Subject: Walking robot for our teaching labs and street events

Hello,

We run robotics courses for a group of technical colleges and take part in public outdoor walks. We need an adult-size humanoid robot that walks on two legs, has working arms and five-fingered hands, and wears our rain jacket. Students will program it and take it apart. We expect to place 50 a year.

It should stand between 1.5 and 1.9 m tall and have 44 powered axes, hands included. The mass should be 48 kg ready to run, because two people lift it out of a van. Each hand should carry 2 kg, and the arm should reach at least 600 mm from the shoulder. It runs on 48 V, uses about 400 W on average, and must walk for an hour on one charge.

It works on paved ground, in dry weather or light drizzle. The jacket is our stock hooded one, size L, polyester, and we don't want to re-cut it beyond one small opening. An attendant walks beside the robot. He must be able to stop it by hand with the jacket zipped up, and also by radio. Charging must not need the jacket off either. No cables may hang in loops outside, since people will touch it.

Parts and assembly should come to no more than 60,000 euros each at this volume. We have no budget for a large tooling bill up front.

The maker is an ordinary contract builder of machines and robots. It has machining, sheet metal, welding, printing and electronics assembly in house or nearby, outside firms for casting, moulding and forging, and the usual catalogue suppliers.

Please send us a proposal with your reasons, and say openly where it falls short.

Kind regards,
Head of the robotics workshop

**Design reasoning**

**What the body has to hold**

My link estimates are 24.6 kg for trunk, head and arms and 13.1 kg for each leg, 50.8 kg in all, or 498 N. They set four load cases.

- On one leg, the hip roll axis carries (24.6 × 0.105 + 13.1 × 0.21) × 9.81 = 52 N m with the legs 210 mm apart.
- In mid stance the shank leans 21°. The knee's lever is 365 × sin 21° = 131 mm, which gives 65 N m, or about 61 after the weight of shank and foot. With 4 kg in the hands it passes the rated 63, so the mean over a step has to be worked out.
- On the toe's edge, 156 mm ahead of the ankle, the ankle needs 498 × 0.156 = 78 N m. On the forefoot's side edge it needs 498 × 0.048 = 24 N m.
- With the arm level, 2 kg on the palm at 569 mm asks 11 N m. Arm and hand add about 12.5.

**Decisions**

1. **Sharing out 44 axes.** Each leg gets 6, the waist 3, each arm 7, the neck 3 and each hand 6. The hand axes are small and different, so 32 large joints remain.

2. **One hollow strain wave module in four sizes.** The alternative is a 10 to 1 planetary gear with a bigger motor. At the knee it would need 6.3 N m continuous. The 85 mm motor gives 1.4 N m from a 13 mm stack, so the stack would grow to about 59 mm, and the 104 mm module would no longer fit a human knee. At 80 to 1 the small motor gives 112 N m before losses. One pattern also means repeated set-ups, which the price needs.

| Size | Used at | Rated / peak, N m | Count |
|---|---|---|---|
| 25 | hip pitch, hip roll, knee | 63 / 137 | 6 |
| 20 | hip yaw, ankle pitch, waist | 40 / 82 | 7 |
| 17 | shoulder, arm twist, elbow, ankle roll | 24 / 54 | 10 |
| 11 | wrist, neck | 5 / 11 | 9 |

 Size 20 at the hip roll would be overloaded when the robot stands on one leg: 40 N m rated against 52.

3. **One turned housing keeps each module in line.** It carries the output bearing, gear, stator and both shields. The link seats on its face and clamps the bearing through a shim of about 0.2 mm. Chosen shims cost less than lengths held to a hundredth.

4. **Cables inside the axes.** A tube runs through each rotor. It brings the output's angle back to the encoder and, except at the neck's last axis, carries the cable. In the waist, the 7 mm leg trunk and a 3 mm chain share a 12 mm bore.

5. **Ankle pitch motor in the calf.** At the ankle, two modules would cross, and the swinging leg would be heavier at its end. The bought parts of gear, motor and output bearing alone weigh 0.67 kg. Raising them 245 mm saves 0.67 × (0.365² − 0.12²) = 0.08 kg m² about the knee. A crank, rod and lever of 26 mm drive the ankle as a parallelogram. At 45° the lever shrinks to 18.4 mm, so peak torque puts 4.5 kN in the rod. A plain 6 × 8 mm steel bar buckles at about 5.0 kN, so the rod gets a belly that makes it 9 mm thick.

6. **Legs as frames with thin shells.** Load-bearing shells would need tooling, and would have to come off as structure at every service. Instead, milled 7075 channels carry the load. The thigh ends in a 50 × 12 mm blade. Its middle stands 53 mm outside the leg's axis, so on one leg it carries (24.6 × 0.158 + 13.1 × 0.263) × 9.81 = 72 N m. At the row with two sunk screws and a dowel, 25.6 mm of width remains: 72,000 / (25.6 × 12² / 6) = 117 MPa. Notches and repeated steps aren't in that sum. Knee and ankle are held on both sides. The knee's far side runs on a 6804 bearing, the ankle in composite bushes.

7. **Waist brakes only.** A 0.8 N m brake holds 80 N m behind 100 to 1. Brakes in twelve leg joints would add mass to a robot that is already too heavy. So the legs fold when power goes. The robot is started and serviced hanging from two M6 eye bolts.

8. **Hands.** A screw actuator pushes each finger, and a link curls its tip. Hooked over four fingers, 2 kg asks 19.6 / 4 × 0.045 = 0.22 N m at each knuckle, against 0.4 N m.

9. **Power and stopping.** A 48 V, 10 Ah pack holds 480 Wh. It slides into the chest from behind. Stop button, main switch and charging socket sit on a pod that passes through one opening in the jacket's back. Each of the stop button's two contacts drops one of two relays in series, so a single welded relay can't keep the drives live. On a radio stop the robot crouches first. Students program the computer, and it can hang, so a separate receiver beside it gives the signal to crouch and after a set time opens a contact in each relay's coil line. It does the same when the link breaks. Braking energy that lifts the drives' supply to 57.2 V goes into a 3.3 ohm resistor: 57.2² / 3.3 = 990 W.

10. **Printed covers.** There are more than twenty cover shapes. A mould at, say, 8,000 euros adds 160 euros to each of a year's 50 robots. Printed resin needs no mould and allows deep, closed forms.

**How the pieces are made**

- Housings, flanges, clamp discs, shafts, tubes and shields: turned, then drilled or milled where needed. Nearly all features lie on the axis or on bolt circles.
- Links, frames, pelvis, palm and inner finger segments: milled from aluminium. Pocket corners have radii that a cutter can follow. Castings would need a pattern for each of some twenty-five links.
- Panels and head frame: 2 mm 5052 sheet.
- Ankle rod and pins: 42CrMo4.
- Shells, knee lids, helmet, chest covers and fingertips: printed resin, painted. The visor is clear resin with a smoke tint, because the depth camera looks through it.
- Bought: reducers, frameless motors, bearings, encoders, brakes, battery, computer, radio receiver, camera, foot force sensors, finger actuators and jacket.

**Building it up**

1. Build each module on the bench. The rotor goes in as one spindle with both its bearings, so nothing is pressed onto it later.
2. Screw the waist yaw module into the pelvis top.
3. Build each leg, threading cables with bare contacts before each joint closes. Fit the shells as you go, and screw the lid into each knee cap once the cable is through.
4. Join the legs to the pelvis by their cheeks, then close the floor.
5. Add waist, chest with boards and neck, then the arms.
6. Fit chest covers with pod, eye bolts, battery and hatch, then the head. The jacket goes on last.

For service, two screws release hatch and battery together.

**Where it stands against the request**

- Height 1.5 to 1.9 m: met, 1.70 m.
- 44 axes: met.
- Walking on paved ground: not shown. The model has only a gait's movements; balance on uneven slabs has to be worked out and tested.
- Taking apart by students: met only down to the joint modules and the hands, which are glued inside. Please tell us whether that is enough.
- 48 kg: missed. The estimate is 50.8 kg, and radio receiver and knee lids add 0.07 kg. At least 2.9 kg, and whatever the sleeves add, must come off the milled links and frames; their stiffness, and their strength under repeated steps, have to be worked out.
- 2 kg a hand: met on the palm of a bent arm, where the wrist needs about 3 of its rated 5 N m, and in the hooked fingers of a hanging one. With the whole arm level it is to be tested, since the shoulder needs about 23.7 of its rated 24 N m. Both arms together ask 47 N m of the waist's pitch axis, rated 40, so its holding time has to be worked out. With both hands loaded, the toe's edge would ask 54.8 × 9.81 × 0.156 = 84 N m of the ankle, above its peak of 82, so the controller must keep the weight further back. A fingertip pinch holds only about 0.6 kg, an estimate.
- Reach 600 mm: met, 688 mm.
- 48 V, one hour at 400 W: met on paper, 480 / 400 = 1.2 h with a new pack, which must be replaced before it loses a sixth. The 400 W itself is to be tested.
- Jacket, size L with one opening: the opening is met, 136 × 40 mm. The size isn't shown: the model's jacket is drawn round the robot, so yours has to be measured. Fit in motion is to be tested, and heat under the cloth, which covers the fans' slots, worked out.
- Charging with the jacket on: met, by the socket on the pod.
- Stop by hand with the jacket on: missed. The button stands outside the jacket and cuts the drives, but a hand stop drops the legs at once, so the attendant must expect a fall. On every walk a wheeled frame must go along, its short straps on the eye bolts, spread clear of the helmet, ready to catch the robot whenever power goes. The frame has to be worked out, and with it eye bolts and chest top for the slanting jerk.
- Stop by radio: to be tested. The receiver drops both relays even if the computer hangs. But then the robot can't crouch: it may move on until the set time is over, and falls, so here too the wheeled frame must catch it. A make that fits its place of 38 × 42 × 28 mm in the chest still has to be chosen, with the attendant's transmitter. The range through cover and jacket and the set time for the crouch have to be tried.
- No loops outside: missed in three places. At each knee a lid closes the cap, in whose hollow a short length of cable would show. But at each ankle the cables of the drive and the foot sensor lie open, ribbons and two thin leads run open to each thumb, and the camera's thin cable hangs in a loop in front of the neck. Soft sleeves must cover ankles, thumb roots and neck; whether the joints still move freely and the ankle drives stay cool enough has to be tested.
- Light drizzle: to be tested. Outputs have seals, and the exposed ankle drive is taped. The charging socket still needs a cap, and the open holes round the eye bolts and the drives in the hands need seals.
- 50 a year without large tooling: met; no piece needs a mould or a die.
- 60,000 euros: not costed. The common module, the printed covers and the bought jacket serve it, but quotes are needed before release.

Other trade-offs: the upper arm meets the chest cover when it hangs straight down, so the shoulder's 10° inward can't be used. Beside the hips the arms must stay about 6° out. The helmet touches the neck cover at about 20° of nod and 15° of roll, and the controller must stay inside that. The model's axis ranges still allow these contacts and must be narrowed. Changing the battery means lifting the jacket's back over the pod.

The model that follows still lacks the wheeled frame, the lighter links, the soft sleeves, the rain cap and seals, and the narrower axis ranges. All of these hold up its release.

design.py (build123d, millimetres) builds the pieces and their assembly, and ends with product, the parts list, where each made piece names the folder of its shop programs. Part 1 of 5:

FILE: design.py
"""Adult-size humanoid robot with 44 powered axes, in its rain jacket.

It faces -y, its left is +x. Heights are those of the robot standing straight with hanging arms.
All 32 large axes are hollow strain wave modules of one pattern. A link holds a module's housing by a
ring, which also clamps the output bearing and carries the seal, or its output flange by a pad.
"""
import math
from bisect import bisect
from collections import defaultdict, namedtuple
from dataclasses import dataclass, replace
from functools import cache
from itertools import accumulate

from build123d import *


X, Y, Z = Vector(1, 0, 0), Vector(0, 1, 0), Vector(0, 0, 1)
UP, DOWN = (Align.CENTER, Align.CENTER, Align.MIN), (Align.CENTER, Align.CENTER, Align.MAX)
FAR = 400  # a cut that runs right through

# ---------------------------------------------------------------- Skeleton
LEG_X, ANKLE_Z, CALF_Z, KNEE_Z = 105, 105, 350, 470
HIP_YAW_Z, HIP_ROLL_Z, HIP_Z, PELVIS_X = 812, 888, 988, 54
WAIST_Z, WAIST_ROLL_Z, WAIST_PITCH_Z = 1039, 1111, 1193
CHEST_X, SHOULDER_X, SHOULDER_Z = 113, 166, 1368
ARM_TWIST_Z, ELBOW_Z, FOREARM_Z = 1312, 1123, 1069
WRIST_PITCH, WRIST_ROLL, WRIST_FLANGE = 106, 158, 200  # from the twist flange, in wrists and neck
NECK_Z = 1412
HAND_Z, HEAD_Z = FOREARM_Z - WRIST_FLANGE, NECK_Z + WRIST_FLANGE
# Output faces beside the middle of their limb
HIP_OUT, KNEE_OUT, CALF_OUT, WAIST_OUT, SHOULDER_OUT, ELBOW_OUT, WRIST_OUT = 54, 55, 40, 51, 43, 47, 30

POSE = {
    "left hip pitch": 18, "left hip roll": -1, "left knee": 18, "right hip pitch": -2, "right hip roll": -1,
    "left shoulder roll": 11.5, "right shoulder roll": 11.5,
}

# ---------------------------------------------------------------- Screws and fits
Thread = namedtuple("Thread", "pitch drill clear head key sink")  # ISO 261 coarse, ISO 273 medium, ISO 4762 head
THREAD = {
    2: Thread(0.4, 1.6, 2.4, 3.8, 1.5, 4.4), 2.5: Thread(0.45, 2.05, 2.9, 4.5, 2, 5.2), 3: Thread(0.5, 2.5, 3.4, 5.5, 2.5, 6.2),
    4: Thread(0.7, 3.3, 4.5, 7, 3, 7.6), 5: Thread(0.8, 4.2, 5.5, 8.5, 4, 9.2), 6: Thread(1, 5, 6.6, 10, 5, 11),
}
# Cap screws are tightened, with thread locker, to these N m in modules and links: M2 0.5, M2.5 1.1, M3 2, M4 4.5, M5 9, M6 15; to a third of that on sheet, boards and resin.
SCREW_CLASS = "12.9"
SCREW_LENGTHS = (4, 5, 6, 8, 10, 12, 16, 20, 25)
TAPPING_D, TAPPING_L, TAPPING_PILOT, TAPPING_HEAD = 2.9, 9.5, 2.3, (5.5, 2.4)
SLIP, PRESS, DRIVE_FIT, BOND, GLUE_PLAY, PILOT_PLAY, LEAD_IN = 0.03, 0.03, 0.05, 0.04, 0.02, 0.1, 0.4
CENTRED = 0.025  # the zone in which the axis of each seat between output bearing and gear lies
BEARING_FIT, GEAR_PLAY = 0.01, 0.01  # a bearing seat is tight by the first; a spigot that centres the gear is free by the second
DOWEL_FIT, DOWEL_PLAY, DOWEL_ROOM = 0.01, 0.02, 0.6  # a dowel is tight in one piece and free in the other; dowel and reamer stop short of a hole's floor
SHIM = 0.2  # chosen at assembly in steps of 0.01, so that each ring of an output bearing is nipped by 0.01 when disc and link are down on their seats
GAP = 1  # between two links at a module
EDGE_BREAK = 0.3

# ---------------------------------------------------------------- Joint modules
Gear = namedtuple("Gear", "ratio rated peak od width pcd screw cup pitch_d boss bore boss_pcd boss_screw grams")
Motor = namedtuple("Motor", "stack length gap_d air bore rim slots torque rpm grams")
Roller = namedtuple("Roller", "bore od width pitch_d grams")
Ball = namedtuple("Ball", "name bore od width land")
Bolts = namedtuple("Bolts", "count thread pcd")
Dowels = namedtuple("Dowels", "d length at")  # two, opposite each other
Drive = namedtuple("Drive", "d hole bolts cover_d socket plug_w room")

BOARD_T, COVER_WALL, HOUSING_WALL, LIP, CLAMP_T, CLAMP_SPIGOT, WASHER_ROOM, SPIGOT = 1.6, 1.3, 1.6, 1.2, 2, 1.5, 0.6, 2
ENCODER_T, ENCODER_GAP, POST_D, SOCKET_H, MAGNET_OVER, SHAFT_STEP = 1.5, 0.5, 5.5, 6, 1, 1
BRAKE_T, BRAKE_ROOM, BRAKE_DISC_D, BRAKE_DISC_T, BRAKE_DISC_Z, BRAKE_NOTCH = 10.5, 11, 43, 1.5, 1.5, (23, 10)
BRAKE_HUB_FLATS, BRAKE_HUB_D, BRAKE_HUB_T, BRAKE_HUB_PLAY = 33, 35.5, 5, 0.1  # the disc passes over the rear bearing and floats on the hub's six flats
LEAD_HOLE_D, LEAD_HOLE_TURN = 4.5, 235
BRIDGE_Y, HEAT_PAD = -17.4, (34, 6)  # the row of power switches on the large drive, and the pad that leads their heat into the cover
LARGE_DRIVE = Drive(56, 15, Bolts(3, 2.5, 48), 59.6, (13, 25), 10, 6.5)
SMALL_DRIVE = Drive(36, 7, Bolts(2, 2, 29), 39.6, (9, 16.5), 6.5, 6.5)
DRIVE_PLUGS = [(way * sum(LARGE_DRIVE.socket) / 2, 0, 0) for way in (1, -1)]  # one faces the cover's window, the other the hollow axis
# Each duty has a socket of its own size and pitch, which takes no other plug. Pins are (x, y, hole), plus and minus first.
Plug = namedtuple("Plug", "piece size pins poles colour grams")
BUS_PLUG = Plug("Bus connector", (LARGE_DRIVE.socket[1] - LARGE_DRIVE.socket[0], LARGE_DRIVE.plug_w, SOCKET_H), [(0, 3.2, 1.6), (0, -3.2, 1.6), (0, 0.85, 0.8), (0, -0.85, 0.8)],
                "2 power and 2 signal poles, 60 V, 20 A", "black", 2)  # in one row, so that all joints lie outside the encoder reader
BATTERY_PLUG = Plug("Battery connector", (16, 16, 8), [(2.5, 4, 3), (2.5, -4, 3)], "2 poles, 60 V, 60 A", "yellow", 6)
TRUNK_PLUG = Plug("Trunk connector", (16, 18, 9), [(2.5, 4.5, 3), (2.5, -4.5, 3), *((-4, 2.2 * k - 3.3, 0.8) for k in range(4))], "2 power and 4 signal poles, 60 V, 60 A", "orange", 7)
COMPUTER_PLUG = Plug("Computer connector", (16, 17, 8), [(5.5, 3, 1.6), (5.5, -3, 1.6), *((2.5 * j - 4, 2.2 * k, 0.7) for j in range(3) for k in range(-3, 4))],
                     "2 power and 21 signal poles, 60 V, 5 A", "grey", 5)
FAN_PLUG = Plug("Fan connector", (8, 6, 5), [(0, 1, 0.8), (0, -1, 0.8)], "2 poles at 2 mm, 100 V, 2 A", "white", 0.3)
STOP_PLUG = Plug("Stop connector", (12, 12.5, 6), [(0, 3.75 - 2.5 * k, 1) for k in range(4)], "4 poles at 2.5 mm, 250 V, 3 A", "red", 1)
SWITCH_PLUG = Plug("Switch connector", (12, 7, 6), [(0, 1.5, 1), (0, -1.5, 1)], "2 poles at 3 mm, 250 V, 5 A", "blue", 0.8)
CHARGE_PLUG = Plug("Charge connector", (12, 8, 8), [(0, 2, 1.6), (0, -2, 1.6)], "2 poles at 4 mm, 250 V, 10 A", "green", 1.2)
DUMP_PLUG = Plug("Resistor connector", (12, 12, 9), [(0, 3, 1.8), (0, -3, 1.8)], "2 poles at 6 mm, 250 V, 23 A", "brown", 2)
RADIO_PLUG = Plug("Radio connector", (12, 14, 6), [(0, 4.5 - 1.5 * k, 0.7) for k in range(7)], "7 poles at 1.5 mm, 100 V, 1 A", "#7a4fa0", 1)
PLUGS = (BUS_PLUG, BATTERY_PLUG, TRUNK_PLUG, COMPUTER_PLUG, FAN_PLUG, STOP_PLUG, SWITCH_PLUG, CHARGE_PLUG, DUMP_PLUG, RADIO_PLUG)


@dataclass(eq=False)
class Module:
    """A joint module. Its output face lies on z = 0; motor and drive follow toward +z."""
    size: int
    od: float
    gear: Gear
    motor: Motor
    roller: Roller
    ball: Ball
    mount: Bolts
    output: Bolts
    dowels: Dowels
    spline_screws: int
    flange_d: float
    pilot_d: float
    seal_d: float
    tube: tuple
    ring: tuple
    pad: tuple
    shield_t: float
    rear_screw: float
    drive: Drive
    brake: bool = False

    def __post_init__(self):
        gear, motor, ball = self.gear, self.motor, self.ball
        self.name = f"{self.size}B" if self.brake else f"{self.size}"
        self.front = GAP + self.ring[1]
        self.roller_z = self.front - SPIGOT + SHIM
        self.clamp_z = self.roller_z + self.roller.width
        self.cup_z = self.clamp_z + SHIM + CLAMP_T
        self.hub_z = self.clamp_z + SHIM - CLAMP_SPIGOT
        self.boss_t = min(gear.boss_screw, 5)
        self.boss_grip = self.cup_z + self.boss_t - self.hub_z
        self.tube_seat = self.tube[0] - (self.tube[0] - self.tube[1]) / 5
        self.spline_z = self.cup_z + gear.cup
        self.shield_z = self.spline_z + gear.width
        self.winding = (motor.length - motor.stack) / 2
        self.stack_z = self.shield_z + self.shield_t + gear.screw + 1 + self.winding
        self.brake_z = self.stack_z + motor.stack + self.winding + 1
        self.hub_d = ball.od + 3.5
        self.rear = self.brake_z + (BRAKE_ROOM + SPIGOT) * self.brake + 2.5 * (self.hub_d > motor.bore)
        self.back = self.rear + self.shield_t
        self.ball_z = (self.shield_z + LIP, self.back - LIP - WASHER_ROOM - ball.width)
        self.encoder_z = [self.back + ENCODER_GAP + k * (ENCODER_T + ENCODER_GAP) for k in range(3)]
        self.board_z = self.encoder_z[2] + ENCODER_T
        self.socket_z = self.board_z + BOARD_T + 3.8
        self.length = self.board_z + BOARD_T + self.drive.room + COVER_WALL
        self.spline = Bolts(self.spline_screws, gear.screw, gear.pcd)
        self.boss = Bolts(self.output.count, gear.boss_screw, gear.boss_pcd)
        self.rear_bolts = Bolts(3, self.rear_screw, (self.od + gear.od) / 2)


BALL_6804, BALL_6802, BALL_6800 = Ball("6804", 20, 32, 7, 23.8), Ball("6802", 15, 24, 5, 17.9), Ball("6800", 10, 19, 5, 12.9)
M25 = Module(25, 96, Gear(80, 63, 137, 85, 10, 75, 4, 21.8, 63.5, 40, 20, 30, 6, (210, 84, 96)),
             Motor(13, 24, 63, 0.6, 51, 2.2, 18, 1.4, 4800, (164, 168, 120)), Roller(50, 80, 13, 64.3, (157, 113)), BALL_6804,
             mount=Bolts(8, 4, 88), output=Bolts(8, 5, 41), dowels=Dowels(5, 10, (0, 22.5)), spline_screws=12, flange_d=60, pilot_d=20, seal_d=68, tube=(14, 12),
             ring=(50, 8), pad=(28, 9), shield_t=2, rear_screw=2.5, drive=LARGE_DRIVE)
M20 = Module(20, 78, Gear(100, 40, 82, 70, 7.5, 62, 3, 21.3, 50.8, 32, 16, 24, 5, (130, 56, 58)),
             Motor(10, 20, 51, 0.6, 40, 2, 18, 0.75, 4500, (89, 103, 72)), Roller(40, 65, 10, 52, (93, 67)), BALL_6804,
             mount=Bolts(8, 3, 71.5), output=Bolts(8, 4, 33), dowels=Dowels(4, 8, (0, 18)), spline_screws=12, flange_d=48, pilot_d=18, seal_d=55, tube=(14, 12),
             ring=(41, 7), pad=(22, 8), shield_t=2, rear_screw=2, drive=LARGE_DRIVE)
M20B = replace(M20, brake=True)
M17 = Module(17, 68, Gear(100, 24, 54, 60, 6.5, 54, 3, 21.4, 43.2, 27.2, 12, 19, 5, (75, 30, 34)),
             Motor(10, 19, 43, 0.6, 33, 1.8, 18, 0.5, 4000, (68, 70, 54)), Roller(30, 55, 10, 42.1, (71, 49)), BALL_6802,
             mount=Bolts(6, 3, 61.5), output=Bolts(6, 4, 23), dowels=Dowels(4, 8, (14.5, 0)), spline_screws=12, flange_d=38, pilot_d=14, seal_d=45, tube=(10, 8),
             ring=(36, 6), pad=(19, 6), shield_t=2, rear_screw=2, drive=LARGE_DRIVE)
M11 = Module(11, 48, Gear(100, 5, 11, 40, 5, 35, 2.5, 17.2, 27.9, 18, 8, 13, 3, (25, 10, 13)),
             Motor(8, 15.2, 25.5, 0.4, 17, 1.5, 12, 0.1, 6000, (30, 30, 22)), Roller(20, 36, 8, 27.7, (24, 16)), BALL_6800,
             mount=Bolts(4, 2.5, 42), output=Bolts(6, 2.5, 15.5), dowels=Dowels(2.5, 6, (9.5, 0)), spline_screws=6, flange_d=25, pilot_d=9, seal_d=30, tube=(6, 5),
             ring=(25, 5), pad=(12, 5), shield_t=2, rear_screw=2, drive=SMALL_DRIVE)
MODULES = (M25, M20, M20B, M17, M11)


def frame(origin, z_dir=Z, x_dir=None):
    return Plane(origin=origin, z_dir=z_dir, x_dir=x_dir or (Y if abs(Vector(z_dir).X) > 0.9 else X))


class Seat:
    """Where a module sits on the left side: its output face, the way to its rear, and the ways in which ring, pad and cable leave."""

    def __init__(self, module, at, rear, ring, pad, window):
        self.m, self.at = module, Vector(at)
        self.ring, self.pad, self.case = (frame(at, rear, way) for way in (ring, pad, window))


HIP_PITCH = Seat(M25, (PELVIS_X, 0, HIP_Z), X, Y, Z, -Y)
HIP_ROLL = Seat(M25, (LEG_X, HIP_OUT, HIP_ROLL_Z), -Y, -X, -Z, X)
HIP_YAW = Seat(M20, (LEG_X, 0, HIP_YAW_Z), -Z, X, Y, -X)
KNEE = Seat(M25, (LEG_X + KNEE_OUT, 0, KNEE_Z), -X, Z, -Z, Z)
CALF = Seat(M20, (LEG_X + CALF_OUT, 0, CALF_Z), -X, Z, Y, Z - Y)
ANKLE = Seat(M17, (LEG_X, -GAP, ANKLE_Z), -Y, X, -Z, X.rotate(Axis.Y, 120))
WAIST_YAW = Seat(M20B, (0, 0, WAIST_Z), -Z, X, Y, -Y)
WAIST_ROLL = Seat(M20B, (0, WAIST_OUT, WAIST_ROLL_Z), -Y, X, -Z, -X)
WAIST_PITCH = Seat(M20B, (WAIST_OUT, 0, WAIST_PITCH_Z), -X, Y, Z, -Y)
SHOULDER_PITCH = Seat(M17, (CHEST_X, 0, SHOULDER_Z), -X, -Y, Y, -Y)
SHOULDER_ROLL = Seat(M17, (SHOULDER_X, SHOULDER_OUT, SHOULDER_Z), -Y, -X, -Z, -X)
ARM_TWIST = Seat(M17, (SHOULDER_X, 0, ARM_TWIST_Z), -Z, X, Y, -X)
ELBOW = Seat(M17, (SHOULDER_X + ELBOW_OUT, 0, ELBOW_Z), -X, Z, -Z, Z)
HAND_TWIST = Seat(M11, (SHOULDER_X, 0, FOREARM_Z), -Z, X, X, X)
HAND_PITCH = Seat(M11, (SHOULDER_X + WRIST_OUT, 0, FOREARM_Z - WRIST_PITCH), -X, Y, Z, -Y)
HAND_ROLL = Seat(M11, (SHOULDER_X, WRIST_OUT, FOREARM_Z - WRIST_ROLL), -Y, X, -Z, -X)
NECK_YAW = Seat(M11, (0, 0, NECK_Z), Z, -X, -X, -X)
NECK_PITCH = Seat(M11, (-WRIST_OUT, 0, NECK_Z + WRIST_PITCH), X, Y, -Z, -Y)
NECK_ROLL = Seat(M11, (0, WRIST_OUT, NECK_Z + WRIST_ROLL), -Y, -X, Z, X)

# ---------------------------------------------------------------- Cables
TRUNK_D, LEG_CABLE_D, ARM_CABLE_D, THIN_CABLE_D = 7, 5, 4, 3
BATTERY_LEAD_D, MOTOR_LEAD_D, COAX_D, LEAD_D, FINE_LEAD_D, RIBBON_T = 4, 3.2, 2, 1.5, 0.8, 0.6
BEND = 3.2  # bend radius in diameters

# ---------------------------------------------------------------- Leg and arm frames
# The tab of a ring that a long link is screwed and dowelled to; in the thigh it is the flat of a sleeve round the module.
Lap = namedtuple("Lap", "inner outer half length thread across along plate_t grip screw dowel dowels sleeve_r", defaults=(None, (), 0))
THIGH_LAP = Lap(39.5, 47, 25, 62, 5, 18, (17, 36, 55), 12, 7, 16, dowel=(6, 16), dowels=(17, 55), sleeve_r=43)
ARM_LAP = Lap(35, 40, 16, 37, 4, 9, (16, 30), 6, 3, 8, dowel=(5, 10), dowels=(12, 32))
WRIST_LAP = Lap(25, 30, 11, 29, 3, 6, (13, 23), 5, 3, 8)
# A link between two output flanges: its plates, the radius in their corner, the cable's hole, and the cable's height above both flanges
Angle = namedtuple("Angle", "thick cove hole rise")
THIGH_ANGLE, WAIST_ANGLE, ARM_ANGLE, ELBOW_ANGLE = Angle(16, 8, 13, 21), Angle(14, 8, 19, 23.5), Angle(10, 6, 10, 14), Angle(0, 0, 9, 10.5)
GUSSET = 30  # how far the web between two rings reaches from their corner
# The hip link: the width of its corner and how far it rises above the pitch axis, the back on the roll ring, and how far the saddle reaches along the roll and the pitch module
HIP_CORNER, HIP_CORNER_TOP, HIP_CORNER_R, HIP_BACK, HIP_SADDLE = 96, 10, 12, 10, (35, 35)
# Side views: (along the link from the knee, depth behind the knee's output face)
THIGH_SIDE = [(-50, 1), (54, 1), (68, 15), (208, 15), (238, 1), (280, -4), (341, -4), (341, 8), (279, 8), (267, 14), (248, 14), (218, 37), (63, 37), (50, 24), (50, 9), (-50, 9)]
SHANK_SIDE = [(-28, -9), (66, -9), (82, 16), (235, 16), (250, 10), (376, 10), (376, 18), (307, 18), (275, 50), (59, 50), (59, 0), (-28, 0)]
Beam = namedtuple("Beam", "half outer inner pockets screws")
THIGH_BEAM, SHANK_BEAM = Beam(20, 15, 37, [(72, 110), (121, 159), (170, 208)], (95, 195)), Beam(13, 16, 50, [(165, 219)], (179, 212))
BEAM_WALL, SHANK_WALL, THIGH_FLARE, CALF_SLEEVE_R = 3.5, 5, (240, 275), 43
Stay = namedtuple("Stay", "start end half wall plate screws")  # the inner side of a fork
KNEE_STAY = Stay(59, 79, 20, 6, (109, 118), [(69, -10), (69, 10)])
ANKLE_STAY = Stay(225, 275, SHANK_BEAM.half, 4, (92, 100), [(242, 0), (258, 0)])
STAY_THREAD, STAY_GRIP, STAY_FOOT, STAY_DOWEL, STAY_DOWELS, FORK_EAR_R = 6, 10, 16, (6, 16), [(231, 0), (269, 0)], 11
CRANK_R, CRANK_T, LEVER_TIP, ROD_T, ROD_BELLY, ROD_W, ROD_EYE, ROD_PLAY = 26, 9, 11, 6, 3, 8, 7, 0.5
ROD_PIN_D, ROD_PIN_SEAT, ROD_PIN_HEAD = 8, (14, 8), (16, 1)
CIRCLIP_GROOVE, CIRCLIP_T = (7.6, 0.9), 0.8  # DIN 471, 8 x 0.8
# The ankle's flanged bush, ISO 3547
FLANGED_BORE = 12  # shaft diameter
FLANGED_OD = 14  # housing bore
FLANGED_L = 9  # length in all, flange included
FLANGED_FLANGE = 20  # flange diameter
FLANGED_WALL = 1.0  # wall and flange thickness
FLANGED_CH = 0.6  # length of the 20 degree lead-in outside
CRADLE_X, FORK_X, TRUNNION_D, TRUNNION_L, BUSH_WALL = 35.8, 37, FLANGED_BORE, FLANGED_L, 1
# The rod's lever flares into a ring with a thick back, and a second screw stands beside each of the two that are nearest to it.
CRADLE_BACK, CRADLE_EYE_R, CRADLE_ROOT, CRADLE_HEEL, CRADLE_COVE, CRADLE_SCREW_TURN, ANKLE_ROLL = 3.5, 12, 22, 15, 3, 45, 30
CRADLE_SCREWS = [tuple(Vector(M17.mount.pcd / 2, 0).rotate(Axis.Z, way * CRADLE_SCREW_TURN))[:2] for way in (1, -1)]
TAPE_W, TAPE_T, GROMMET_T = 15, 0.8, 7  # they seal the ankle's drive, which stands out of the shank

# ---------------------------------------------------------------- Foot
SOLE_T, FOOT_T, FOOT_FLOOR = 6, 14, 4
FOOT_TOE, FOOT_HEEL = (-108, 48), (52, 38)  # centre along y and radius of the round ends
FOOT_BALL, FOOT_WAIST, FOOT_BLEND = (-70, 46), 30, 70
SENSOR_D, SENSOR_H, SENSOR_PILOT, SENSOR_BOLTS, FOOT_BRACKET_T = 48, 35, 10, Bolts(4, 5, 37), 7
SENSOR_Y, SENSOR_Z, FOOT_PAD_T, FOOT_PAD_HALF = 4, SOLE_T + FOOT_T, 10, 17

# ---------------------------------------------------------------- Pelvis and chest
CHEEK_T, CHEEK_HALF, CHEEK_SCREWS, PELVIS_FLOOR_Z, PELVIS_FLOOR_T, PELVIS_FLOOR_Y = 10, 36, (-26, 0, 26), 946, 5, 74
CHEST_Z, CHEST_T, CHEST_Y, CHEST_SCREWS, PANEL_T = 1244, 6, 45, (-32, 0, 32), 2
CHEST_IN = CHEST_X - M17.front
PANEL_X, FRONT_SCREWS_Z, BACK_SCREWS_Z, BATTERY_SCREW_Z = CHEST_IN + CHEST_T / 2, (1262, 1396), (1342, 1396), 1290
POST_FOOT, POST_SCREWS = (30, 6.5), [(WAIST_OUT + x, y) for x in (15, 25) for y in (-20, 20)]
BATTERY, COMPUTER, IMU, SPLITTER = (200, 90, 76), (120, 34, 64), (36, 24, 14), (64, 22, 22)
COMPUTER_Z, COMPUTER_SCREWS = 1368, [(x, z) for x in (-50, 50) for z in (-22, 22)]
RADIO, RADIO_X, RADIO_LEAD = (38, 42, 28), -84, -16  # the stop receiver, its place on the back panel, and its cable's height there
PELVIS_UNIT_Y, PELVIS_UNIT_SCREWS, LEG_LEAD = 60, [(-12, 0), (12, 0)], (24, 60)
POWER_BOARD, POWER_Z, STANDOFF, POWER_WINDOW = ((-65, 78), (-38, 38)), 1290, 6, ((-63, 64), (-28, 26))
POWER_SCREWS = [(x, y) for x in (-60, 60) for y in (-33, 33)]
POWER_PLUGS = {"battery": (BATTERY_PLUG, -56, -14, 180), "legs": (TRUNK_PLUG, 43.5, -29, -90), "computer": (COMPUTER_PLUG, -15, 29, 90),
               "left arm": (BUS_PLUG, 30, 31, 90), "right arm": (BUS_PLUG, -30, 31, 90), "neck": (BUS_PLUG, 0, 31, 90), "waist": (BUS_PLUG, 20, -31, -90),
               "left fan": (FAN_PLUG, 46, 33, 90), "right fan": (FAN_PLUG, -46, 33, 90), "charge": (CHARGE_PLUG, -30, -31, -90), "stop": (STOP_PLUG, -15, -31, -90),
               "switch": (SWITCH_PLUG, 0, -31, -90), "dump": (DUMP_PLUG, 71, -31, -90), "radio": (RADIO_PLUG, 15, 31, 90)}
DUMP, DUMP_AT, DUMP_FOOT_T, DUMP_SCREWS, DUMP_LEADS_X, DUMP_LEAD_D = (28, 50, 14), (95, 1300), 3, [(0, -29), (0, 29)], 8, 2.2  # the braking resistor
FAN, FAN_T, FAN_PITCH, FAN_X = 40, 10, 32, 72
POD, POD_Y, POD_Z, POD_WALL, POD_SEAT, POD_SCREWS = (132, 36), (92.5, 134), 1226, 3, 9, [(-59, 0), (59, 0)]  # it stands out through the jacket's back
POD_X, PANEL_HOLE, CONTACTS_L, BARREL_L = {"charge": -38, "stop": 0, "switch": 38}, 16.2, 22, 12
DOCK, DOCK_NOSE, DOCK_EAR_T, DOCK_SCREWS = (20, 16), (18, 10), 3, [(0, -15), (0, 15)]
HATCH_Y, HATCH_Z = 62, (1247, 1329)  # the hatch wraps round both rear corners
LIFTING_EYES, COAX_AT = [(-84, 25), (84, 25)], (10, -31)
CHEST_COVER_SCREWS = [(x, z) for x in (-84, 84) for z in (1340, 1398)]
# The main switch
SWITCH_BARREL = 16  # barrel thread, major diameter
SWITCH_HEAD = 18  # head diameter
SWITCH_HEAD_H = 2  # head height
SWITCH_BUTTON = 12  # button diameter
SWITCH_RAISE = 0.3  # how far the button stands above the head
SWITCH_TRAVEL = 2.5  # button travel
SWITCH_THREAD_L = 15  # threaded length behind the panel's front
SWITCH_DEPTH = 26  # depth behind the panel's front, without the tabs
SWITCH_TABS = [[-4.0, 0], [0, 0], [4.0, 0]]  # tabs' places, x and y
SWITCH_TAB_L = 7  # tab length
SWITCH_NUT = 18  # nut across flats
SWITCH_PANEL = 2  # panel thickness for which the nut is drawn
SWITCH_RING = []  # diameter of the light ring, on lit sizes

# ---------------------------------------------------------------- Hand: x toward its back, y across, z = 0 at the wrist flange
PALM_X, PALM_HALF, PALM_ROOT, KNUCKLE = (-10, 10), 41, 27, (-2, -90)
FINGER_Y = {"index": -28.5, "middle": -9.5, "ring": 9.5, "little": 28.5}
FINGER_W, FINGER_SLOT, FINGER_R, PHALANX, LONG_TIP, SHORT_TIP, THUMB_TIP, PIN_D = 14, 8, 6.5, 45, 54, 38, 24, 2
PUSH_PIN, LINK_ROOT, LINK_END, LINK_T, LINK_W = (5.2, 4.7), (-4.5, 3.5), (4, 4), 1.5, 4.2  # from the knuckle and the middle joint
ACTUATOR, ACTUATOR_X, ACTUATOR_NOSE = (12, 42), 6, 10
THUMB_AXIS, THUMB_REACH, THUMB_Z, THUMB_SLANT, THUMB_HUB = (-24, -26), 40, -70, 45, (-50, -22)
THUMB_W, THUMB_MOTOR, PALM_PAD_T, THUMB_LEADS = 20, (10, 12, 30), 2, (-9, -30)
PALM_PAD_SCREWS, WRIST_SCREWS = [(0, -46), (0, -72)], [(x, y) for x in (-5.5, 5.5) for y in (-13, 13)]
HAND_BOARD, HAND_BOARD_Z, HAND_COVER_SCREWS = (36, 20), -24, [(y, -31) for y in (-33, 33)]

# ---------------------------------------------------------------- Skin: rows of (z, x from, x to, y from, y to, fullness) about the limb's axis
WALL, SEAM = 2, 0.3
THIGH_ROWS = [(474, -50, 58, -55, 49, 4.4), (500, -50, 58, -54.5, 45, 4), (528, -49, 58.5, -54, 37, 3.6), (565, -47, 52, -56, 35, 2.55), (640, -56, 57, -63, 49, 2.4),
              (720, -64, 64, -69, 62, 2.4), (790, -68, 68, -72, 68, 2.4), (840, -68, 69, -71, 69, 2.4)]
THIGH_TOP = [(-80, 838), (0, 838), (32, 809), (80, 809)]  # its upper edge in side view
DRUM_R, DRUM_X, EAR_GAP, EAR_R, KNEE_BAND = 56, (-51, 54), 1.5, 53, 6
SHANK_ROWS = [(105, -52, 53, -31, 31, 4), (135, -52, 54, -38, 44, 4), (176, -48, 52, -43, 47, 3.6), (225, -51, 55, -47, 52, 3.4), (276, -57, 59, -51, 57, 3.1),
              (350, -64, 65, -54, 61, 3), (410, -72, 75, -51, 56, 3.4), (445, -76, 80, -51, 53, 4.4), (470, -77, 81, -52, 52, 5), (490, -76.5, 80, -48, 48, 5),
              (505, -75, 78, -38.5, 38.5, 5), (516, -71, 74, -24, 24, 5), (521, -66, 69, -10, 10, 5)]
SHANK_SECTIONS = 40
OUTER_EAR_X, KNEE_CAP_R, KNEE_CAP_X, SHIN_TOP = 82, 35, 70, 432
KNEE_LID, KNEE_LID_SCREWS = (65.6, 2, 8), [(0, -29), (0, 29)]  # diameter, thickness, and height of its seat in the cap
BUMP_R, BUMP_X, BUMP_BLEND, ANKLE_EAR_R, ANKLE_EAR_X, ANKLE_CAP_R, ANKLE_ARCH = 37, 73, 10, 33, 58, 17, (36, 171)
KNEE_FOLD = (18.5, 20.5)  # degrees that thigh and shank keep behind their axes, so that the knee folds
# The edges of the knee's hollow in rear view, (x, z); they end in a land of about 1.3
THIGH_HOLLOW = [(-39, 538), (-30, 554.5), (-15, 569), (2, 574), (20, 568.5), (35, 555.5), (46, 540)]
SHANK_HOLLOW = [(-53, 356), (-45, 334), (-30, 318), (0, 312), (30, 317.5), (45, 332), (56, 361)]
EAR_RIM_END = 450  # the rims of the shank's ears end square in it
THIGH_JOINT_Z, SHANK_JOINT_Z = 650, 280  # each half shell is printed in two lengths
THIGH_SEAM_SCREWS = [(-48.5, 532), (-65, 826), (42, 635), (62, 790)]
SHANK_SEAM_SCREWS = [(-46, 405), (-39, 195), (53, 295), (41, 170)]
SEAM_SINK, THIGH_SEAM_MOUTH, SHANK_SEAM_MOUTH = 6.4, -18, -22  # their counterbores, and the x from which these are open to the outside
ARM_COVER_ROWS = [(1216, -44, 54, -39, 39, 3.2), (1270, -44, 55, -43, 43, 3), (1310, -42, 54, -41, 41, 3)]
ARM_COVER_SCREWS, WRIST_COVER, WRIST_COVER_SCREWS = (50, 80), (41, 60), (36, 50)
CHEST_ROWS = [(1205, -108, 108, -86, 88, 4), (1245, -123, 123, -98, 92, 5), (1340, -123, 123, -97, 94, 5), (1400, -123, 123, -78, 90, 5), (1418, -121, 121, -70, 86, 5)]
PELVIS_COVER = (106, 38, 74)
HEAD_ROWS = [(1451, -16, 16, -76, -46, 2.1), (1456, -33, 33, -85, -24, 2.1), (1468, -50, 50, -93, 6, 2.2), (1486, -63, 63, -99, 36, 2.3), (1510, -71, 71, -105, 56, 2.2),
             (1540, -78, 78, -110, 82, 2.25), (1572, -83, 83, -113, 99, 2.3), (1605, -85, 85, -112, 105, 2.3), (1640, -80, 80, -103, 99, 2.2), (1668, -66, 66, -84, 81, 2.1),
             (1688, -44, 44, -55, 54, 2), (1697, -23, 23, -29, 28, 2), (1700, -5, 5, -6, 6, 2)]
VISOR_BROW = [(-125, 1613), (-90, 1620), (-60, 1627)]
VISOR_SIDE, VISOR_TILT = [(-60, 1627), (-51, 1621), (-47, 1595), (-53, 1545), (-62, 1503), (-71, 1477), (-82, 1465), (-125, 1446)], 15
JAW_SEAM, JAW_GROOVE = [(-14, 1553), (-2, 1524), (30, 1484)], (2, 0.8)  # from under the ear down and back
EAR_AT, HEAD_EAR_R, HEAD_EAR_X, NECK_HOLE_Y, NECK_HOLE_R = (12, 1584), 34, 75, -4, 62
NECK_RIM = [(-48, 1461), (-35, 1474), (-15, 1488.5), (7, 1499.5), (28, 1506.5), (50, 1511), (62, 1514.5)]  # the land round the neck's hole in side view
HEAD_FRAME_W, HEAD_FRAME_Y, HEAD_FRAME_T, HEAD_FRAME_FRONT, HEAD_FRAME_BACK = 56, 72, 2, 44, 16
FACE_SCREWS, HELMET_SCREWS = [(-18, 38), (18, 38)], [(-18, 10.5), (18, 10.5)]
CAMERA, CAMERA_Y, CAMERA_SCREWS = (90, 25, 25), -66, [(-22.5, -62), (22.5, -62)]
CLOTH = 1
JACKET_ROWS = [(806, -190, 190, -150, 122, 3.3), (880, -190, 190, -145, 128, 3.3), (960, -186, 186, -138, 130, 3.3), (1080, -173, 173, -132, 130, 3.5), (1200, -158, 158, -124, 128, 3.7),
               (1300, -154, 154, -114, 120, 3.7), (1370, -162, 162, -102, 110, 3.3), (1410, -172, 172, -88, 102, 2.9), (1432, -160, 160, -72, 94, 2.7), (1450, -118, 118, -60, 84, 2.4),
               (1462, -86, 86, -52, 76, 2.2)]
HOOD_ROWS = [(1310, -24, 24, 70, 112, 2), (1345, -76, 76, -20, 146, 2.2), (1390, -104, 104, -86, 160, 2.3), (1430, -122, 122, -92, 162, 2.3), (1465, -118, 118, -84, 156, 2.3),
             (1495, -100, 100, -70, 148, 2.4), (1526, -86, 86, -56, 138, 2.5)]
HOOD_EDGE = [(-130, 1438), (-70, 1445), (-25, 1474), (30, 1503), (90, 1522), (180, 1515)]
HOOD_FALL = [(-135, 1445), (-70, 1466), (10, 1530)]
POCKET_X, POCKET_Z, FLAP_Z, POCKET_CORNER, PLACKET_W, HEM_W = (52, 168), (852, 1010), (975, 1040), 14, 52, 24
CORD_AT, CORD_LOOP, CORD_D = (189.5, -14), (20, 40), 2.5
BIB = [(-130, 1356), (-29, 1340), (-29, 1388), (-122, 1400)]
SLEEVE_ROWS = [(826, -64, 40, -66, 54, 3), (868, -63, 43, -66, 56, 2.9), (895, -60, 54, -66, 61, 2.5), (960, -56, 63, -67, 64, 2.3), (1066, -50, 69, -66, 66, 2.3),
               (1123, -49, 71, -68, 68, 2.4), (1172, -50, 69, -66, 66, 2.4), (1230, -52, 65, -64, 64, 2.5), (1300, -59, 62, -66, 68, 2.3), (1368, -64, 58, -64, 66, 2.1),
               (1395, -58, 54, -58, 60, 2), (1416, -43, 42, -43, 44, 2), (1429, -21, 21, -21, 21, 2), (1432, -7, 7, -7, 7, 2)]
SLEEVE_SEAMS, CUFF_Z = {"lower sleeve": (826, 1050), "elbow sleeve": (1050, 1172), "upper sleeve": (1172, 1440)}, (834, 872)
SLEEVE_POCKET_Z, ARMHOLE_X = (1178, 1262), 130


# ================================================================ Features that many pieces share
def polygon(plane, points, radius=0):
    with BuildSketch(plane) as sketch:
        with BuildLine():
            Polyline(*points, close=True)
        make_face()
        if radius:
            fillet(sketch.vertices(), radius)
    return sketch.sketch


def half_section(points, plane=Plane.XZ):
    """The section of a turned piece from (diameter, z) or (diameter, z, chamfer)."""
    spots, outline = [Vector(p[0] / 2, p[1]) for p in points], []
    for k, (point, spot) in enumerate(zip(points, spots)):
        near = (spots[k - 1], spots[(k + 1) % len(spots)])
        outline += [spot + (other - spot).normalized() * point[2] for other in near] if len(point) > 2 else [spot]
    return polygon(plane, outline)


def slab(plane, points, start, end, radius=0, mode=Mode.ADD):
    extrude(polygon(plane.offset(start), points, radius), end - start, dir=plane.z_dir, mode=mode)


def oblong(xs, ys):
    return [(xs[0], ys[0]), (xs[1], ys[0]), (xs[1], ys[1]), (xs[0], ys[1])]


def both(half):
    return -half, half


def block(xs, ys, zs, radius=0, mode=Mode.ADD):
    slab(Plane.XY, oblong(xs, ys), *zs, radius, mode)


def rounds(plane, points, d, start, end, mode=Mode.ADD):
    """Cylinders along the plane's normal."""
    with Locations(*[plane.location * Pos(x, y, min(start, end)) for x, y in points]):
        Cylinder(d / 2, abs(end - start), align=UP, mode=mode)


def holes(plane, points, d, start=-FAR, end=FAR):
    rounds(plane, points, d, start, end, Mode.SUBTRACT)


def tapped(plane, points, thread, start, depth):
    """Blind threads from start, along the normal if depth is positive; the drill goes two pitches further."""
    holes(plane, points, thread, start, start + depth)
    holes(plane, points, THREAD[thread].drill, start, start + depth + math.copysign(2 * THREAD[thread].pitch, depth))


def circle(bolts, turn=0.5):
    angles = [(k + turn) * math.tau / bolts.count for k in range(bolts.count)]
    return [(bolts.pcd / 2 * math.cos(a), bolts.pcd / 2 * math.sin(a)) for a in angles]


def screw_length(thread, grip):
    return next(length for length in SCREW_LENGTHS if length >= grip + 1.4 * thread)


def thread_depth(thread, grip):
    return math.ceil(2 * (screw_length(thread, grip) - grip + 1.5 * THREAD[thread].pitch)) / 2


def lever(plane, first, second):
    """Two circles (x, y, radius) and the tangents between them."""
    (a, r), (b, s) = ((Vector(x, y), radius) for x, y, radius in (first, second))
    way = (b - a).normalized()
    sides = [way.rotate(Axis.Z, turn) for turn in both(math.degrees(math.acos((r - s) / (b - a).length)))]
    with BuildSketch(plane) as sketch:
        with BuildLine():
            ThreePointArc(a + sides[0] * r, a - way * r, a + sides[1] * r)
            ThreePointArc(b + sides[0] * s, b + way * s, b + sides[1] * s)
            for side in sides:
                Line(a + side * r, b + side * s)
        make_face()
    return sketch.sketch


def lug(plane, radius, reach, half, shift=0):
    """A circle whose tangents run to a straight edge at x = reach."""
    corners = [Vector(reach, shift + y) for y in both(half)]
    touch = [c.normalized().rotate(Axis.Z, way * math.degrees(math.acos(radius / c.length))) * radius for c, way in zip(corners, (-1, 1))]
    with BuildSketch(plane) as sketch:
        with BuildLine():
            Polyline(touch[0], *corners, touch[1])
            ThreePointArc(touch[1], (-radius, 0), touch[0])
        make_face()
    return sketch.sketch


def seen_from(base, plane):
    return Plane(base.location.inverse() * plane.location)


def other_hand(piece):
    with BuildPart() as twin:
        add(piece)
        mirror(about=Plane.XZ, mode=Mode.REPLACE)
    return twin.part


CENTRE = [(0, 0)]


def make_ring(bore, od, height):
    with BuildPart() as ring:
        Cylinder(od / 2, height, align=UP)
        Hole(bore / 2)
    return ring.part


# ---------------------------------------------------------------- Sculpted bodies
def half_outline(row, way, count, folds=0):
    """Points at even steps on the rear or the front half of a section, a full ellipse. Cloth has folds of that depth."""
    z, x0, x1, y0, y1, n = row
    turns = [k * math.pi / 200 for k in range(201)]
    fine = [(way * (x1 - x0) / 2 * math.copysign(abs(math.cos(t)) ** (2 / n), math.cos(t)), way * (y1 - y0) / 2 * round(math.sin(t), 9) ** (2 / n)) for t in turns]
    run, points = [0, *accumulate(map(math.dist, fine, fine[1:]))], []
    for k in range(count + 1):
        i = min(bisect(run, run[-1] * k / count) - 1, 199)
        point = Vector(fine[i]) + (Vector(fine[i + 1]) - Vector(fine[i])) * ((run[-1] * k / count - run[i]) / (run[i + 1] - run[i]))
        t = math.pi * k / count
        wave = folds * math.sin(t) * (math.sin(9 * t + way * z / 95) + 0.7 * math.sin(14 * t - z / 48) * math.sin(z / 130))
        points.append(Vector((x0 + x1) / 2, (y0 + y1) / 2, z) + point + point.normalized() * wave)
    return points, run[-1] / count


def outline(row, count=12):
    edges = []
    for way in (1, -1):
        points, step = half_outline(row, way, count)
        edges.append(Edge.make_spline(points, [Y * (s * way * step) for s in (1, -1)], parameters=list(range(count + 1)), scale=False))
    return Wire(edges)


def even(rows, count):
    """Rows at even steps, on curves through the given ones that never overshoot them."""
    steps = [math.hypot(b[0] - a[0], max(abs(v - u) for u, v in zip(a[1:5], b[1:5]))) for a, b in zip(rows, rows[1:])]
    rates = [[(v - u) / h for u, v in zip(a, b)] for a, b, h in zip(rows, rows[1:], steps)]
    slopes = [rates[0], *([2 * p * q / (p + q) if p * q > 0 else 0 for p, q in zip(a, b)] for a, b in zip(rates, rates[1:])), rates[-1]]
    starts = [0, *accumulate(steps)]
    for i in range(count):
        s = i * starts[-1] / (count - 1)
        k = min(bisect(starts, s) - 1, len(steps) - 1)
        t, h = (s - starts[k]) / steps[k], steps[k]
        yield [(1 + 2 * t) * (1 - t) ** 2 * a + t * (1 - t) ** 2 * h * p + t * t * (3 - 2 * t) * b + t * t * (t - 1) * h * q
               for a, b, p, q in zip(rows[k], rows[k + 1], slopes[k], slopes[k + 1])]


def sections(rows, zero, wall, ends, count=22):
    """Even rows with the height zero at z = 0. With a wall: those of the room inside, its ends moved along z."""
    rows = list(even(rows, count))
    inner = []
    for k, row in enumerate(rows):
        before, after = rows[max(k - 1, 0)], rows[min(k + 1, len(rows) - 1)]
        slopes = [(after[i] - before[i]) / (after[0] - before[0]) * (-1) ** i for i in range(1, 5)]
        rise = wall * math.sin(math.atan(min(slopes, key=abs))) * (0 < k < len(rows) - 1)
        sides = [row[i] - (-1) ** i * min(wall * math.hypot(1, s) - rise * s, 2 * wall, key=abs) for i, s in zip(range(1, 5), slopes)]
        inner.append([row[0] + rise - zero, *sides, row[5]])
    inner[0][0] += ends[0]
    inner[-1][0] += ends[1]
    return inner


def sculpt(rows, zero, wall=0, ends=(0, 0), **count):
    """A smooth solid through the rows."""
    return Solid.make_loft([outline(row) for row in sections(rows, zero, wall, ends, **count)])


OPEN = (-0.5, 0.5)


# ================================================================ Standard parts
def make_cap_screw(thread, length):
    size = THREAD[thread]
    with BuildPart() as screw:
        Cylinder(size.head / 2, thread, align=UP)
        Cylinder(thread / 2, length, align=DOWN)
        with BuildSketch(Plane.XY.offset(thread)):
            RegularPolygon(size.key / 2, 6, major_radius=False)
        extrude(amount=-0.55 * thread, mode=Mode.SUBTRACT)
    return screw.part


def make_tapping_screw():
    d, h = TAPPING_HEAD
    with BuildPart() as screw:
        revolve(half_section([(0, -TAPPING_L), (TAPPING_D, -TAPPING_L, 1), (TAPPING_D, 0), (d, 0), (d, h, 0.9), (0, h)]), Axis.Z)
        with Locations((0, 0, h)):
            Box(3, 0.7, 2.4, mode=Mode.SUBTRACT)
            Box(0.7, 3, 2.4, mode=Mode.SUBTRACT)
    return screw.part


def make_dowel(d, length):
    with BuildPart() as pin:
        Cylinder(d / 2, length, align=UP)
    return pin.part


def make_circlip():
    inner = CIRCLIP_GROOVE[0] / 2
    with BuildPart() as clip:
        with BuildSketch():
            Circle(inner + 1.4)
            with Locations((inner + 1, 0)):
                RectangleRounded(3.6, 6.6, 1)
            Circle(inner, mode=Mode.SUBTRACT)
            Rectangle(FAR, 1.8, align=(Align.MIN, Align.CENTER), mode=Mode.SUBTRACT)
        extrude(amount=CIRCLIP_T)
        holes(Plane.XY, [(inner + 1.5, y) for y in both(2.1)], 1.2)
    return clip.part


def make_eye_bolt():
    with BuildPart() as bolt:
        revolve(half_section([(0, -13), (6, -13, 0.6), (6, 0), (20, 0), (20, 2.7), (5, 6), (0, 6)]), Axis.Z)
        with Locations((0, 0, 18.5)):
            Torus(14, 4, rotation=(90, 0, 0))
    return bolt.part


# ================================================================ Joint module
def posts(drive):
    return circle(drive.bolts, drive.bolts.count / 4)


def dowel_places(m):
    return [tuple(way * v for v in m.dowels.at) for way in (1, -1)]


def make_housing(m):
    """One turned body carries output bearing, circular spline, stator and both shields in line. The link seats on its face, and clamps the bearing's outer ring through a shim."""
    gear, waist, seat = m.gear, m.gear.od + 2 * HOUSING_WALL, m.roller.od - BEARING_FIT
    mount_depth = thread_depth(m.mount.thread, ring_grip(m))
    spline_depth = thread_depth(gear.screw, gear.width + m.shield_t)
    rear_depth = thread_depth(m.rear_screw, m.shield_t + 2 * (m is M25))
    web, collar, rim = m.spline_z - spline_depth - 3.5, m.front + mount_depth + 3.5, m.rear - rear_depth - 3
    with BuildPart() as housing:
        revolve(half_section([
            (seat, m.front, LEAD_IN), (m.od, m.front, LEAD_IN), (m.od, collar, EDGE_BREAK), (waist, collar), (waist, rim), (m.od, rim, EDGE_BREAK),
            (m.od, m.rear, LEAD_IN), (gear.od, m.rear, LEAD_IN), (gear.od, m.spline_z), (gear.pitch_d + 2, m.spline_z), (gear.pitch_d + 2, web),
            (m.roller.od - 3, web), (m.roller.od - 3, m.clamp_z), (seat, m.clamp_z)]), Axis.Z)
        tapped(Plane.XY, circle(m.mount) + CRADLE_SCREWS * (m is ANKLE.m), m.mount.thread, m.front, mount_depth)
        tapped(Plane.XY, circle(m.spline), gear.screw, m.spline_z, -spline_depth)
        tapped(Plane.XY, circle(m.rear_bolts), m.rear_screw, m.rear, -rear_depth)
    return housing.part


def make_output_flange(m):
    """Its hub carries the bearing's inner ring; one spigot centres the link, the other the flexspline. The cable tube stops on the step in its bore."""
    hub, spigot, bore, top = m.roller.bore + BEARING_FIT, m.gear.bore - GEAR_PLAY, m.tube[1], m.cup_z + SPIGOT
    with BuildPart() as flange:
        revolve(half_section([
            (bore, -SPIGOT, LEAD_IN), (m.pilot_d - PILOT_PLAY, -SPIGOT, LEAD_IN), (m.pilot_d - PILOT_PLAY, 0), (m.flange_d, 0, LEAD_IN), (m.flange_d, m.roller_z),
            (hub, m.roller_z), (hub, m.hub_z, LEAD_IN), (spigot, m.hub_z), (spigot, top, 0.3), (m.tube_seat, top, 0.3), (m.tube_seat, m.roller_z), (bore, m.roller_z)]), Axis.Z)
        tapped(Plane.XY, circle(m.output), m.output.thread, 0, thread_depth(m.output.thread, m.pad[1]))
        tapped(Plane.XY, circle(m.boss, 0), m.boss.thread, m.hub_z, -thread_depth(m.boss.thread, m.boss_grip))
        holes(Plane.XY, dowel_places(m), m.dowels.d - DOWEL_FIT, 0, m.dowels.length / 2 + DOWEL_ROOM)
    return flange.part


def make_clamp_disc(m):
    """A steel disc that lies flat and solid between hub and flexspline; its rim clamps the bearing's inner ring through a shim."""
    bore, spigot, od = m.gear.bore + PILOT_PLAY, m.roller.bore - 2 * PILOT_PLAY, m.flange_d - 2
    with BuildPart() as disc:
        revolve(half_section([(bore, -CLAMP_SPIGOT), (spigot, -CLAMP_SPIGOT, 0.3), (spigot, 0), (od, 0), (od, CLAMP_T, 0.3), (bore, CLAMP_T)]), Axis.Z)
        holes(Plane.XY, circle(m.boss, 0), m.boss.thread + 0.3)
    return disc.part


def make_rotor_shaft(m):
    """Hollow; from the front, each against its shoulder: wave generator, bearing, magnet ring, brake hub, bearing, encoder ring."""
    journal, small, land, seat, bore = m.ball.bore + BEARING_FIT, m.ball.bore - SHAFT_STEP, m.ball.bore + 2.5, m.motor.bore - BOND, m.tube[0] + 1
    start, end, shoulder, collar = m.spline_z, m.encoder_z[0] + ENCODER_T, m.ball_z[0] + m.ball.width, m.motor.bore + 2
    seat_from, seat_to = m.stack_z - MAGNET_OVER, min(m.stack_z + m.motor.stack + MAGNET_OVER, m.ball_z[1] - 1)
    behind = [(land + 3, seat_to), (land + 3, m.brake_z), (land, m.brake_z)] if m.brake else [(land, seat_to)]
    with BuildPart() as shaft:
        revolve(half_section([
            (bore, start), (small + DRIVE_FIT, start, LEAD_IN), (small + DRIVE_FIT, m.shield_z - 0.5), (journal, m.shield_z + 0.3), (journal, shoulder),
            (land, shoulder), (land, seat_from - 1), (collar, seat_from - 1), (collar, seat_from), (seat, seat_from), (seat, seat_to, LEAD_IN), *behind, (land, m.ball_z[1]),
            (journal, m.ball_z[1]), (journal, m.encoder_z[0], 0.2), (small, m.encoder_z[0]), (small, end, 0.2), (bore, end)]), Axis.Z)
        if seat - land > 20:
            holes(Plane.XY, circle(Bolts(8, 0, (seat + land) // 2 + 1)), 10.5)
    return shaft.part

def make_front_shield(m):
    """Closes the greased gear, carries the front rotor bearing, and seats the stator on its rim."""
    od, seat, slot = m.gear.od - GEAR_PLAY, m.ball.od - BEARING_FIT, THREAD[m.gear.screw].sink + 1
    with BuildPart() as shield:
        revolve(half_section([
            (m.ball.od - 3, 0), (od, 0), (od, m.stack_z - m.shield_z), (m.gear.od - 2 * m.motor.rim + 0.4, m.stack_z - m.shield_z), (m.gear.od - 2 * m.motor.rim + 0.4, m.shield_t),
            (m.hub_d, m.shield_t), (m.hub_d, LIP + m.ball.width), (seat, LIP + m.ball.width), (seat, LIP), (m.ball.od - 3, LIP)]), Axis.Z)
        with Locations((0, 0, m.shield_t)), PolarLocations(od / 2, m.spline.count, 180 / m.spline.count):
            Box(8, slot, FAR, align=UP, mode=Mode.SUBTRACT)
        holes(Plane.XY, circle(m.spline), THREAD[m.gear.screw].clear)
    return shield.part


def make_rear_shield(m):
    """Carries the rear rotor bearing on a wave washer, and the drive on posts."""
    spigot, inside, hub, top = m.gear.od - GEAR_PLAY, m.gear.od - 2 * m.motor.rim + 0.4, m.ball_z[1] - m.rear, m.board_z - m.rear
    with BuildPart() as shield:
        revolve(half_section([
            (m.ball.od - 3, m.shield_t), (m.od, m.shield_t, EDGE_BREAK), (m.od, 0, EDGE_BREAK), (spigot, 0), (spigot, -SPIGOT), (inside, -SPIGOT), (inside, 0), (m.hub_d, 0),
            (m.hub_d, hub), (m.ball.od + GLUE_PLAY, hub), (m.ball.od + GLUE_PLAY, m.shield_t - LIP), (m.ball.od - 3, m.shield_t - LIP)]), Axis.Z)
        rounds(Plane.XY, posts(m.drive), POST_D, m.shield_t, top)
        holes(Plane.XY, posts(m.drive), m.drive.bolts.thread)
        holes(Plane.XY, circle(m.rear_bolts), m.rear_screw + 0.2)
        holes(lead_way(), [(lead_radius(m), 0)], LEAD_HOLE_D)
    return shield.part


def lead_way(case=Plane.XY):
    """Its x points to where the leads of motor and brake pass brake and rear shield."""
    return Plane(case.location * Rot(0, 0, LEAD_HOLE_TURN))


def lead_radius(m):
    return m.drive.bolts.pcd / 2 + 1.3


def cover_grip(drive):
    return BOARD_T + drive.room + COVER_WALL - drive.bolts.thread


def make_drive_cover(drive):
    """Its posts clamp the board at z = 0. One plug goes in by the window, the other by the keyhole in the lid."""
    skirt, top, thread, half = 0.3 - BOARD_T - 3 * (ENCODER_T + ENCODER_GAP), drive.room + COVER_WALL, drive.bolts.thread, drive.plug_w / 2 + 0.5
    with BuildPart() as cover:
        rounds(Plane.XY, CENTRE, drive.cover_d, skirt, top)
        holes(Plane.XY, CENTRE, drive.cover_d - 2 * COVER_WALL, skirt, 0)
        with BuildSketch() as room:
            Circle(drive.cover_d / 2 - COVER_WALL)
            with Locations(*[Vector(p) * (1 + 3 / drive.bolts.pcd) for p in posts(drive)]):
                Circle(5, mode=Mode.SUBTRACT)
            fillet([v for v in room.vertices() if abs(v.Y) > 1], 1.6)
        extrude(amount=drive.room, mode=Mode.SUBTRACT)
        block((drive.d / 2 - 2, drive.cover_d), both(half), (skirt, drive.room), mode=Mode.SUBTRACT)
        block((-sum(drive.socket) / 2, half), both(half), (0, top), 2.6, Mode.SUBTRACT)
        holes(Plane.XY, posts(drive), THREAD[thread].clear)
        holes(Plane.XY, posts(drive), THREAD[thread].sink, top - thread, top)
        holes(Plane.XY, CENTRE, drive.hole)
    return cover.part


def make_knee_journal():
    """Takes the cover's place at the knee, and carries the far ear of the shank. It is open over both plugs."""
    m, ball = M25, BALL_6804
    top, seat, inside = m.length + 1.5 - m.back, KNEE_STAY.plate[0] - m.back, m.drive.d + 2
    with BuildPart() as journal:
        revolve(half_section([
            (inside, 0, LEAD_IN), (m.od + PILOT_PLAY, 0), (m.od + PILOT_PLAY, -SPIGOT - m.shield_t, LEAD_IN), (m.od + 3.5, -SPIGOT - m.shield_t), (m.od + 3.5, 2, LEAD_IN),
            (inside + 4, 2), (inside + 4, top, 1), (ball.bore + 3, top), (ball.bore + 3, seat), (ball.bore + BEARING_FIT, seat), (ball.bore + BEARING_FIT, seat + ball.width, LEAD_IN),
            (14, seat + ball.width), (14, top - 2.8), (inside, top - 2.8)]), Axis.Z)
        holes(Plane.XY, circle(m.rear_bolts), THREAD[m.rear_screw].clear)
        for xs in ((-m.drive.socket[1], -m.drive.socket[0]), (m.drive.socket[1], m.od)):
            block(xs, both(m.drive.plug_w / 2 + 0.5), (m.board_z - m.back, FAR), 3.2, Mode.SUBTRACT)
    return journal.part


def power_holes(plugs):
    for plug, x, y, turn in plugs:
        if plug.pins[0][2] > 1:
            holes(Plane(Pos(x, y) * Rot(0, 0, turn)), [pin[:2] for pin in plug.pins[:2]], plug.pins[0][2])


def make_drive_board():
    with BuildPart() as board:
        Cylinder(LARGE_DRIVE.d / 2, BOARD_T, align=UP)
        Hole(LARGE_DRIVE.hole / 2)
        holes(Plane.XY, posts(LARGE_DRIVE), 2.7)
        power_holes((BUS_PLUG, *at) for at in DRIVE_PLUGS)
    return board.part


def make_micro_drive():
    drive = SMALL_DRIVE
    with BuildPart() as board:
        Cylinder(drive.d / 2, BOARD_T, align=UP)
        Hole(drive.hole / 2)
        holes(Plane.XY, posts(drive), 2.2)
        with Locations((0, 0, BOARD_T)):
            with PolarLocations(sum(drive.socket) / 2, 2):
                Box(drive.socket[1] - drive.socket[0], drive.plug_w, SOCKET_H, align=UP)
            with PolarLocations(11.5, 4, 50):
                Box(5, 5, 1, align=UP)
    return board.part


def make_connector(length, width, height):
    """A keyed socket with its plug in it; the cable leaves toward +x."""
    with BuildPart() as plug:
        Box(length, width, height, align=UP)
        chamfer(plug.edges().filter_by(Axis.X).group_by(Axis.Z)[-1].sort_by(Axis.Y)[0], 1.5)
        block((0, 0.4), both(width), (height - 0.5, height), mode=Mode.SUBTRACT)
    return plug.part


def make_roller_ring(m, outer):
    roller, middle, rise = m.roller, m.roller.width / 2, m.roller.width / 4
    track = roller.pitch_d + (0.1 if outer else 0)
    vee = [(track, 0), (track, middle - rise), (track + 2 * rise, middle), (track, middle + rise), (track, roller.width)]
    side = roller.od if outer else roller.bore
    with BuildPart() as ring:
        revolve(half_section([*vee, (side, roller.width), (side, 0)]), Axis.Z)
    return ring.part


def make_circular_spline(m):
    with BuildPart() as spline:
        Cylinder(m.gear.od / 2, m.gear.width, align=UP)
        Hole(m.gear.pitch_d / 2 + 0.05)
        holes(Plane.XY, circle(m.spline), THREAD[m.gear.screw].clear)
    return spline.part
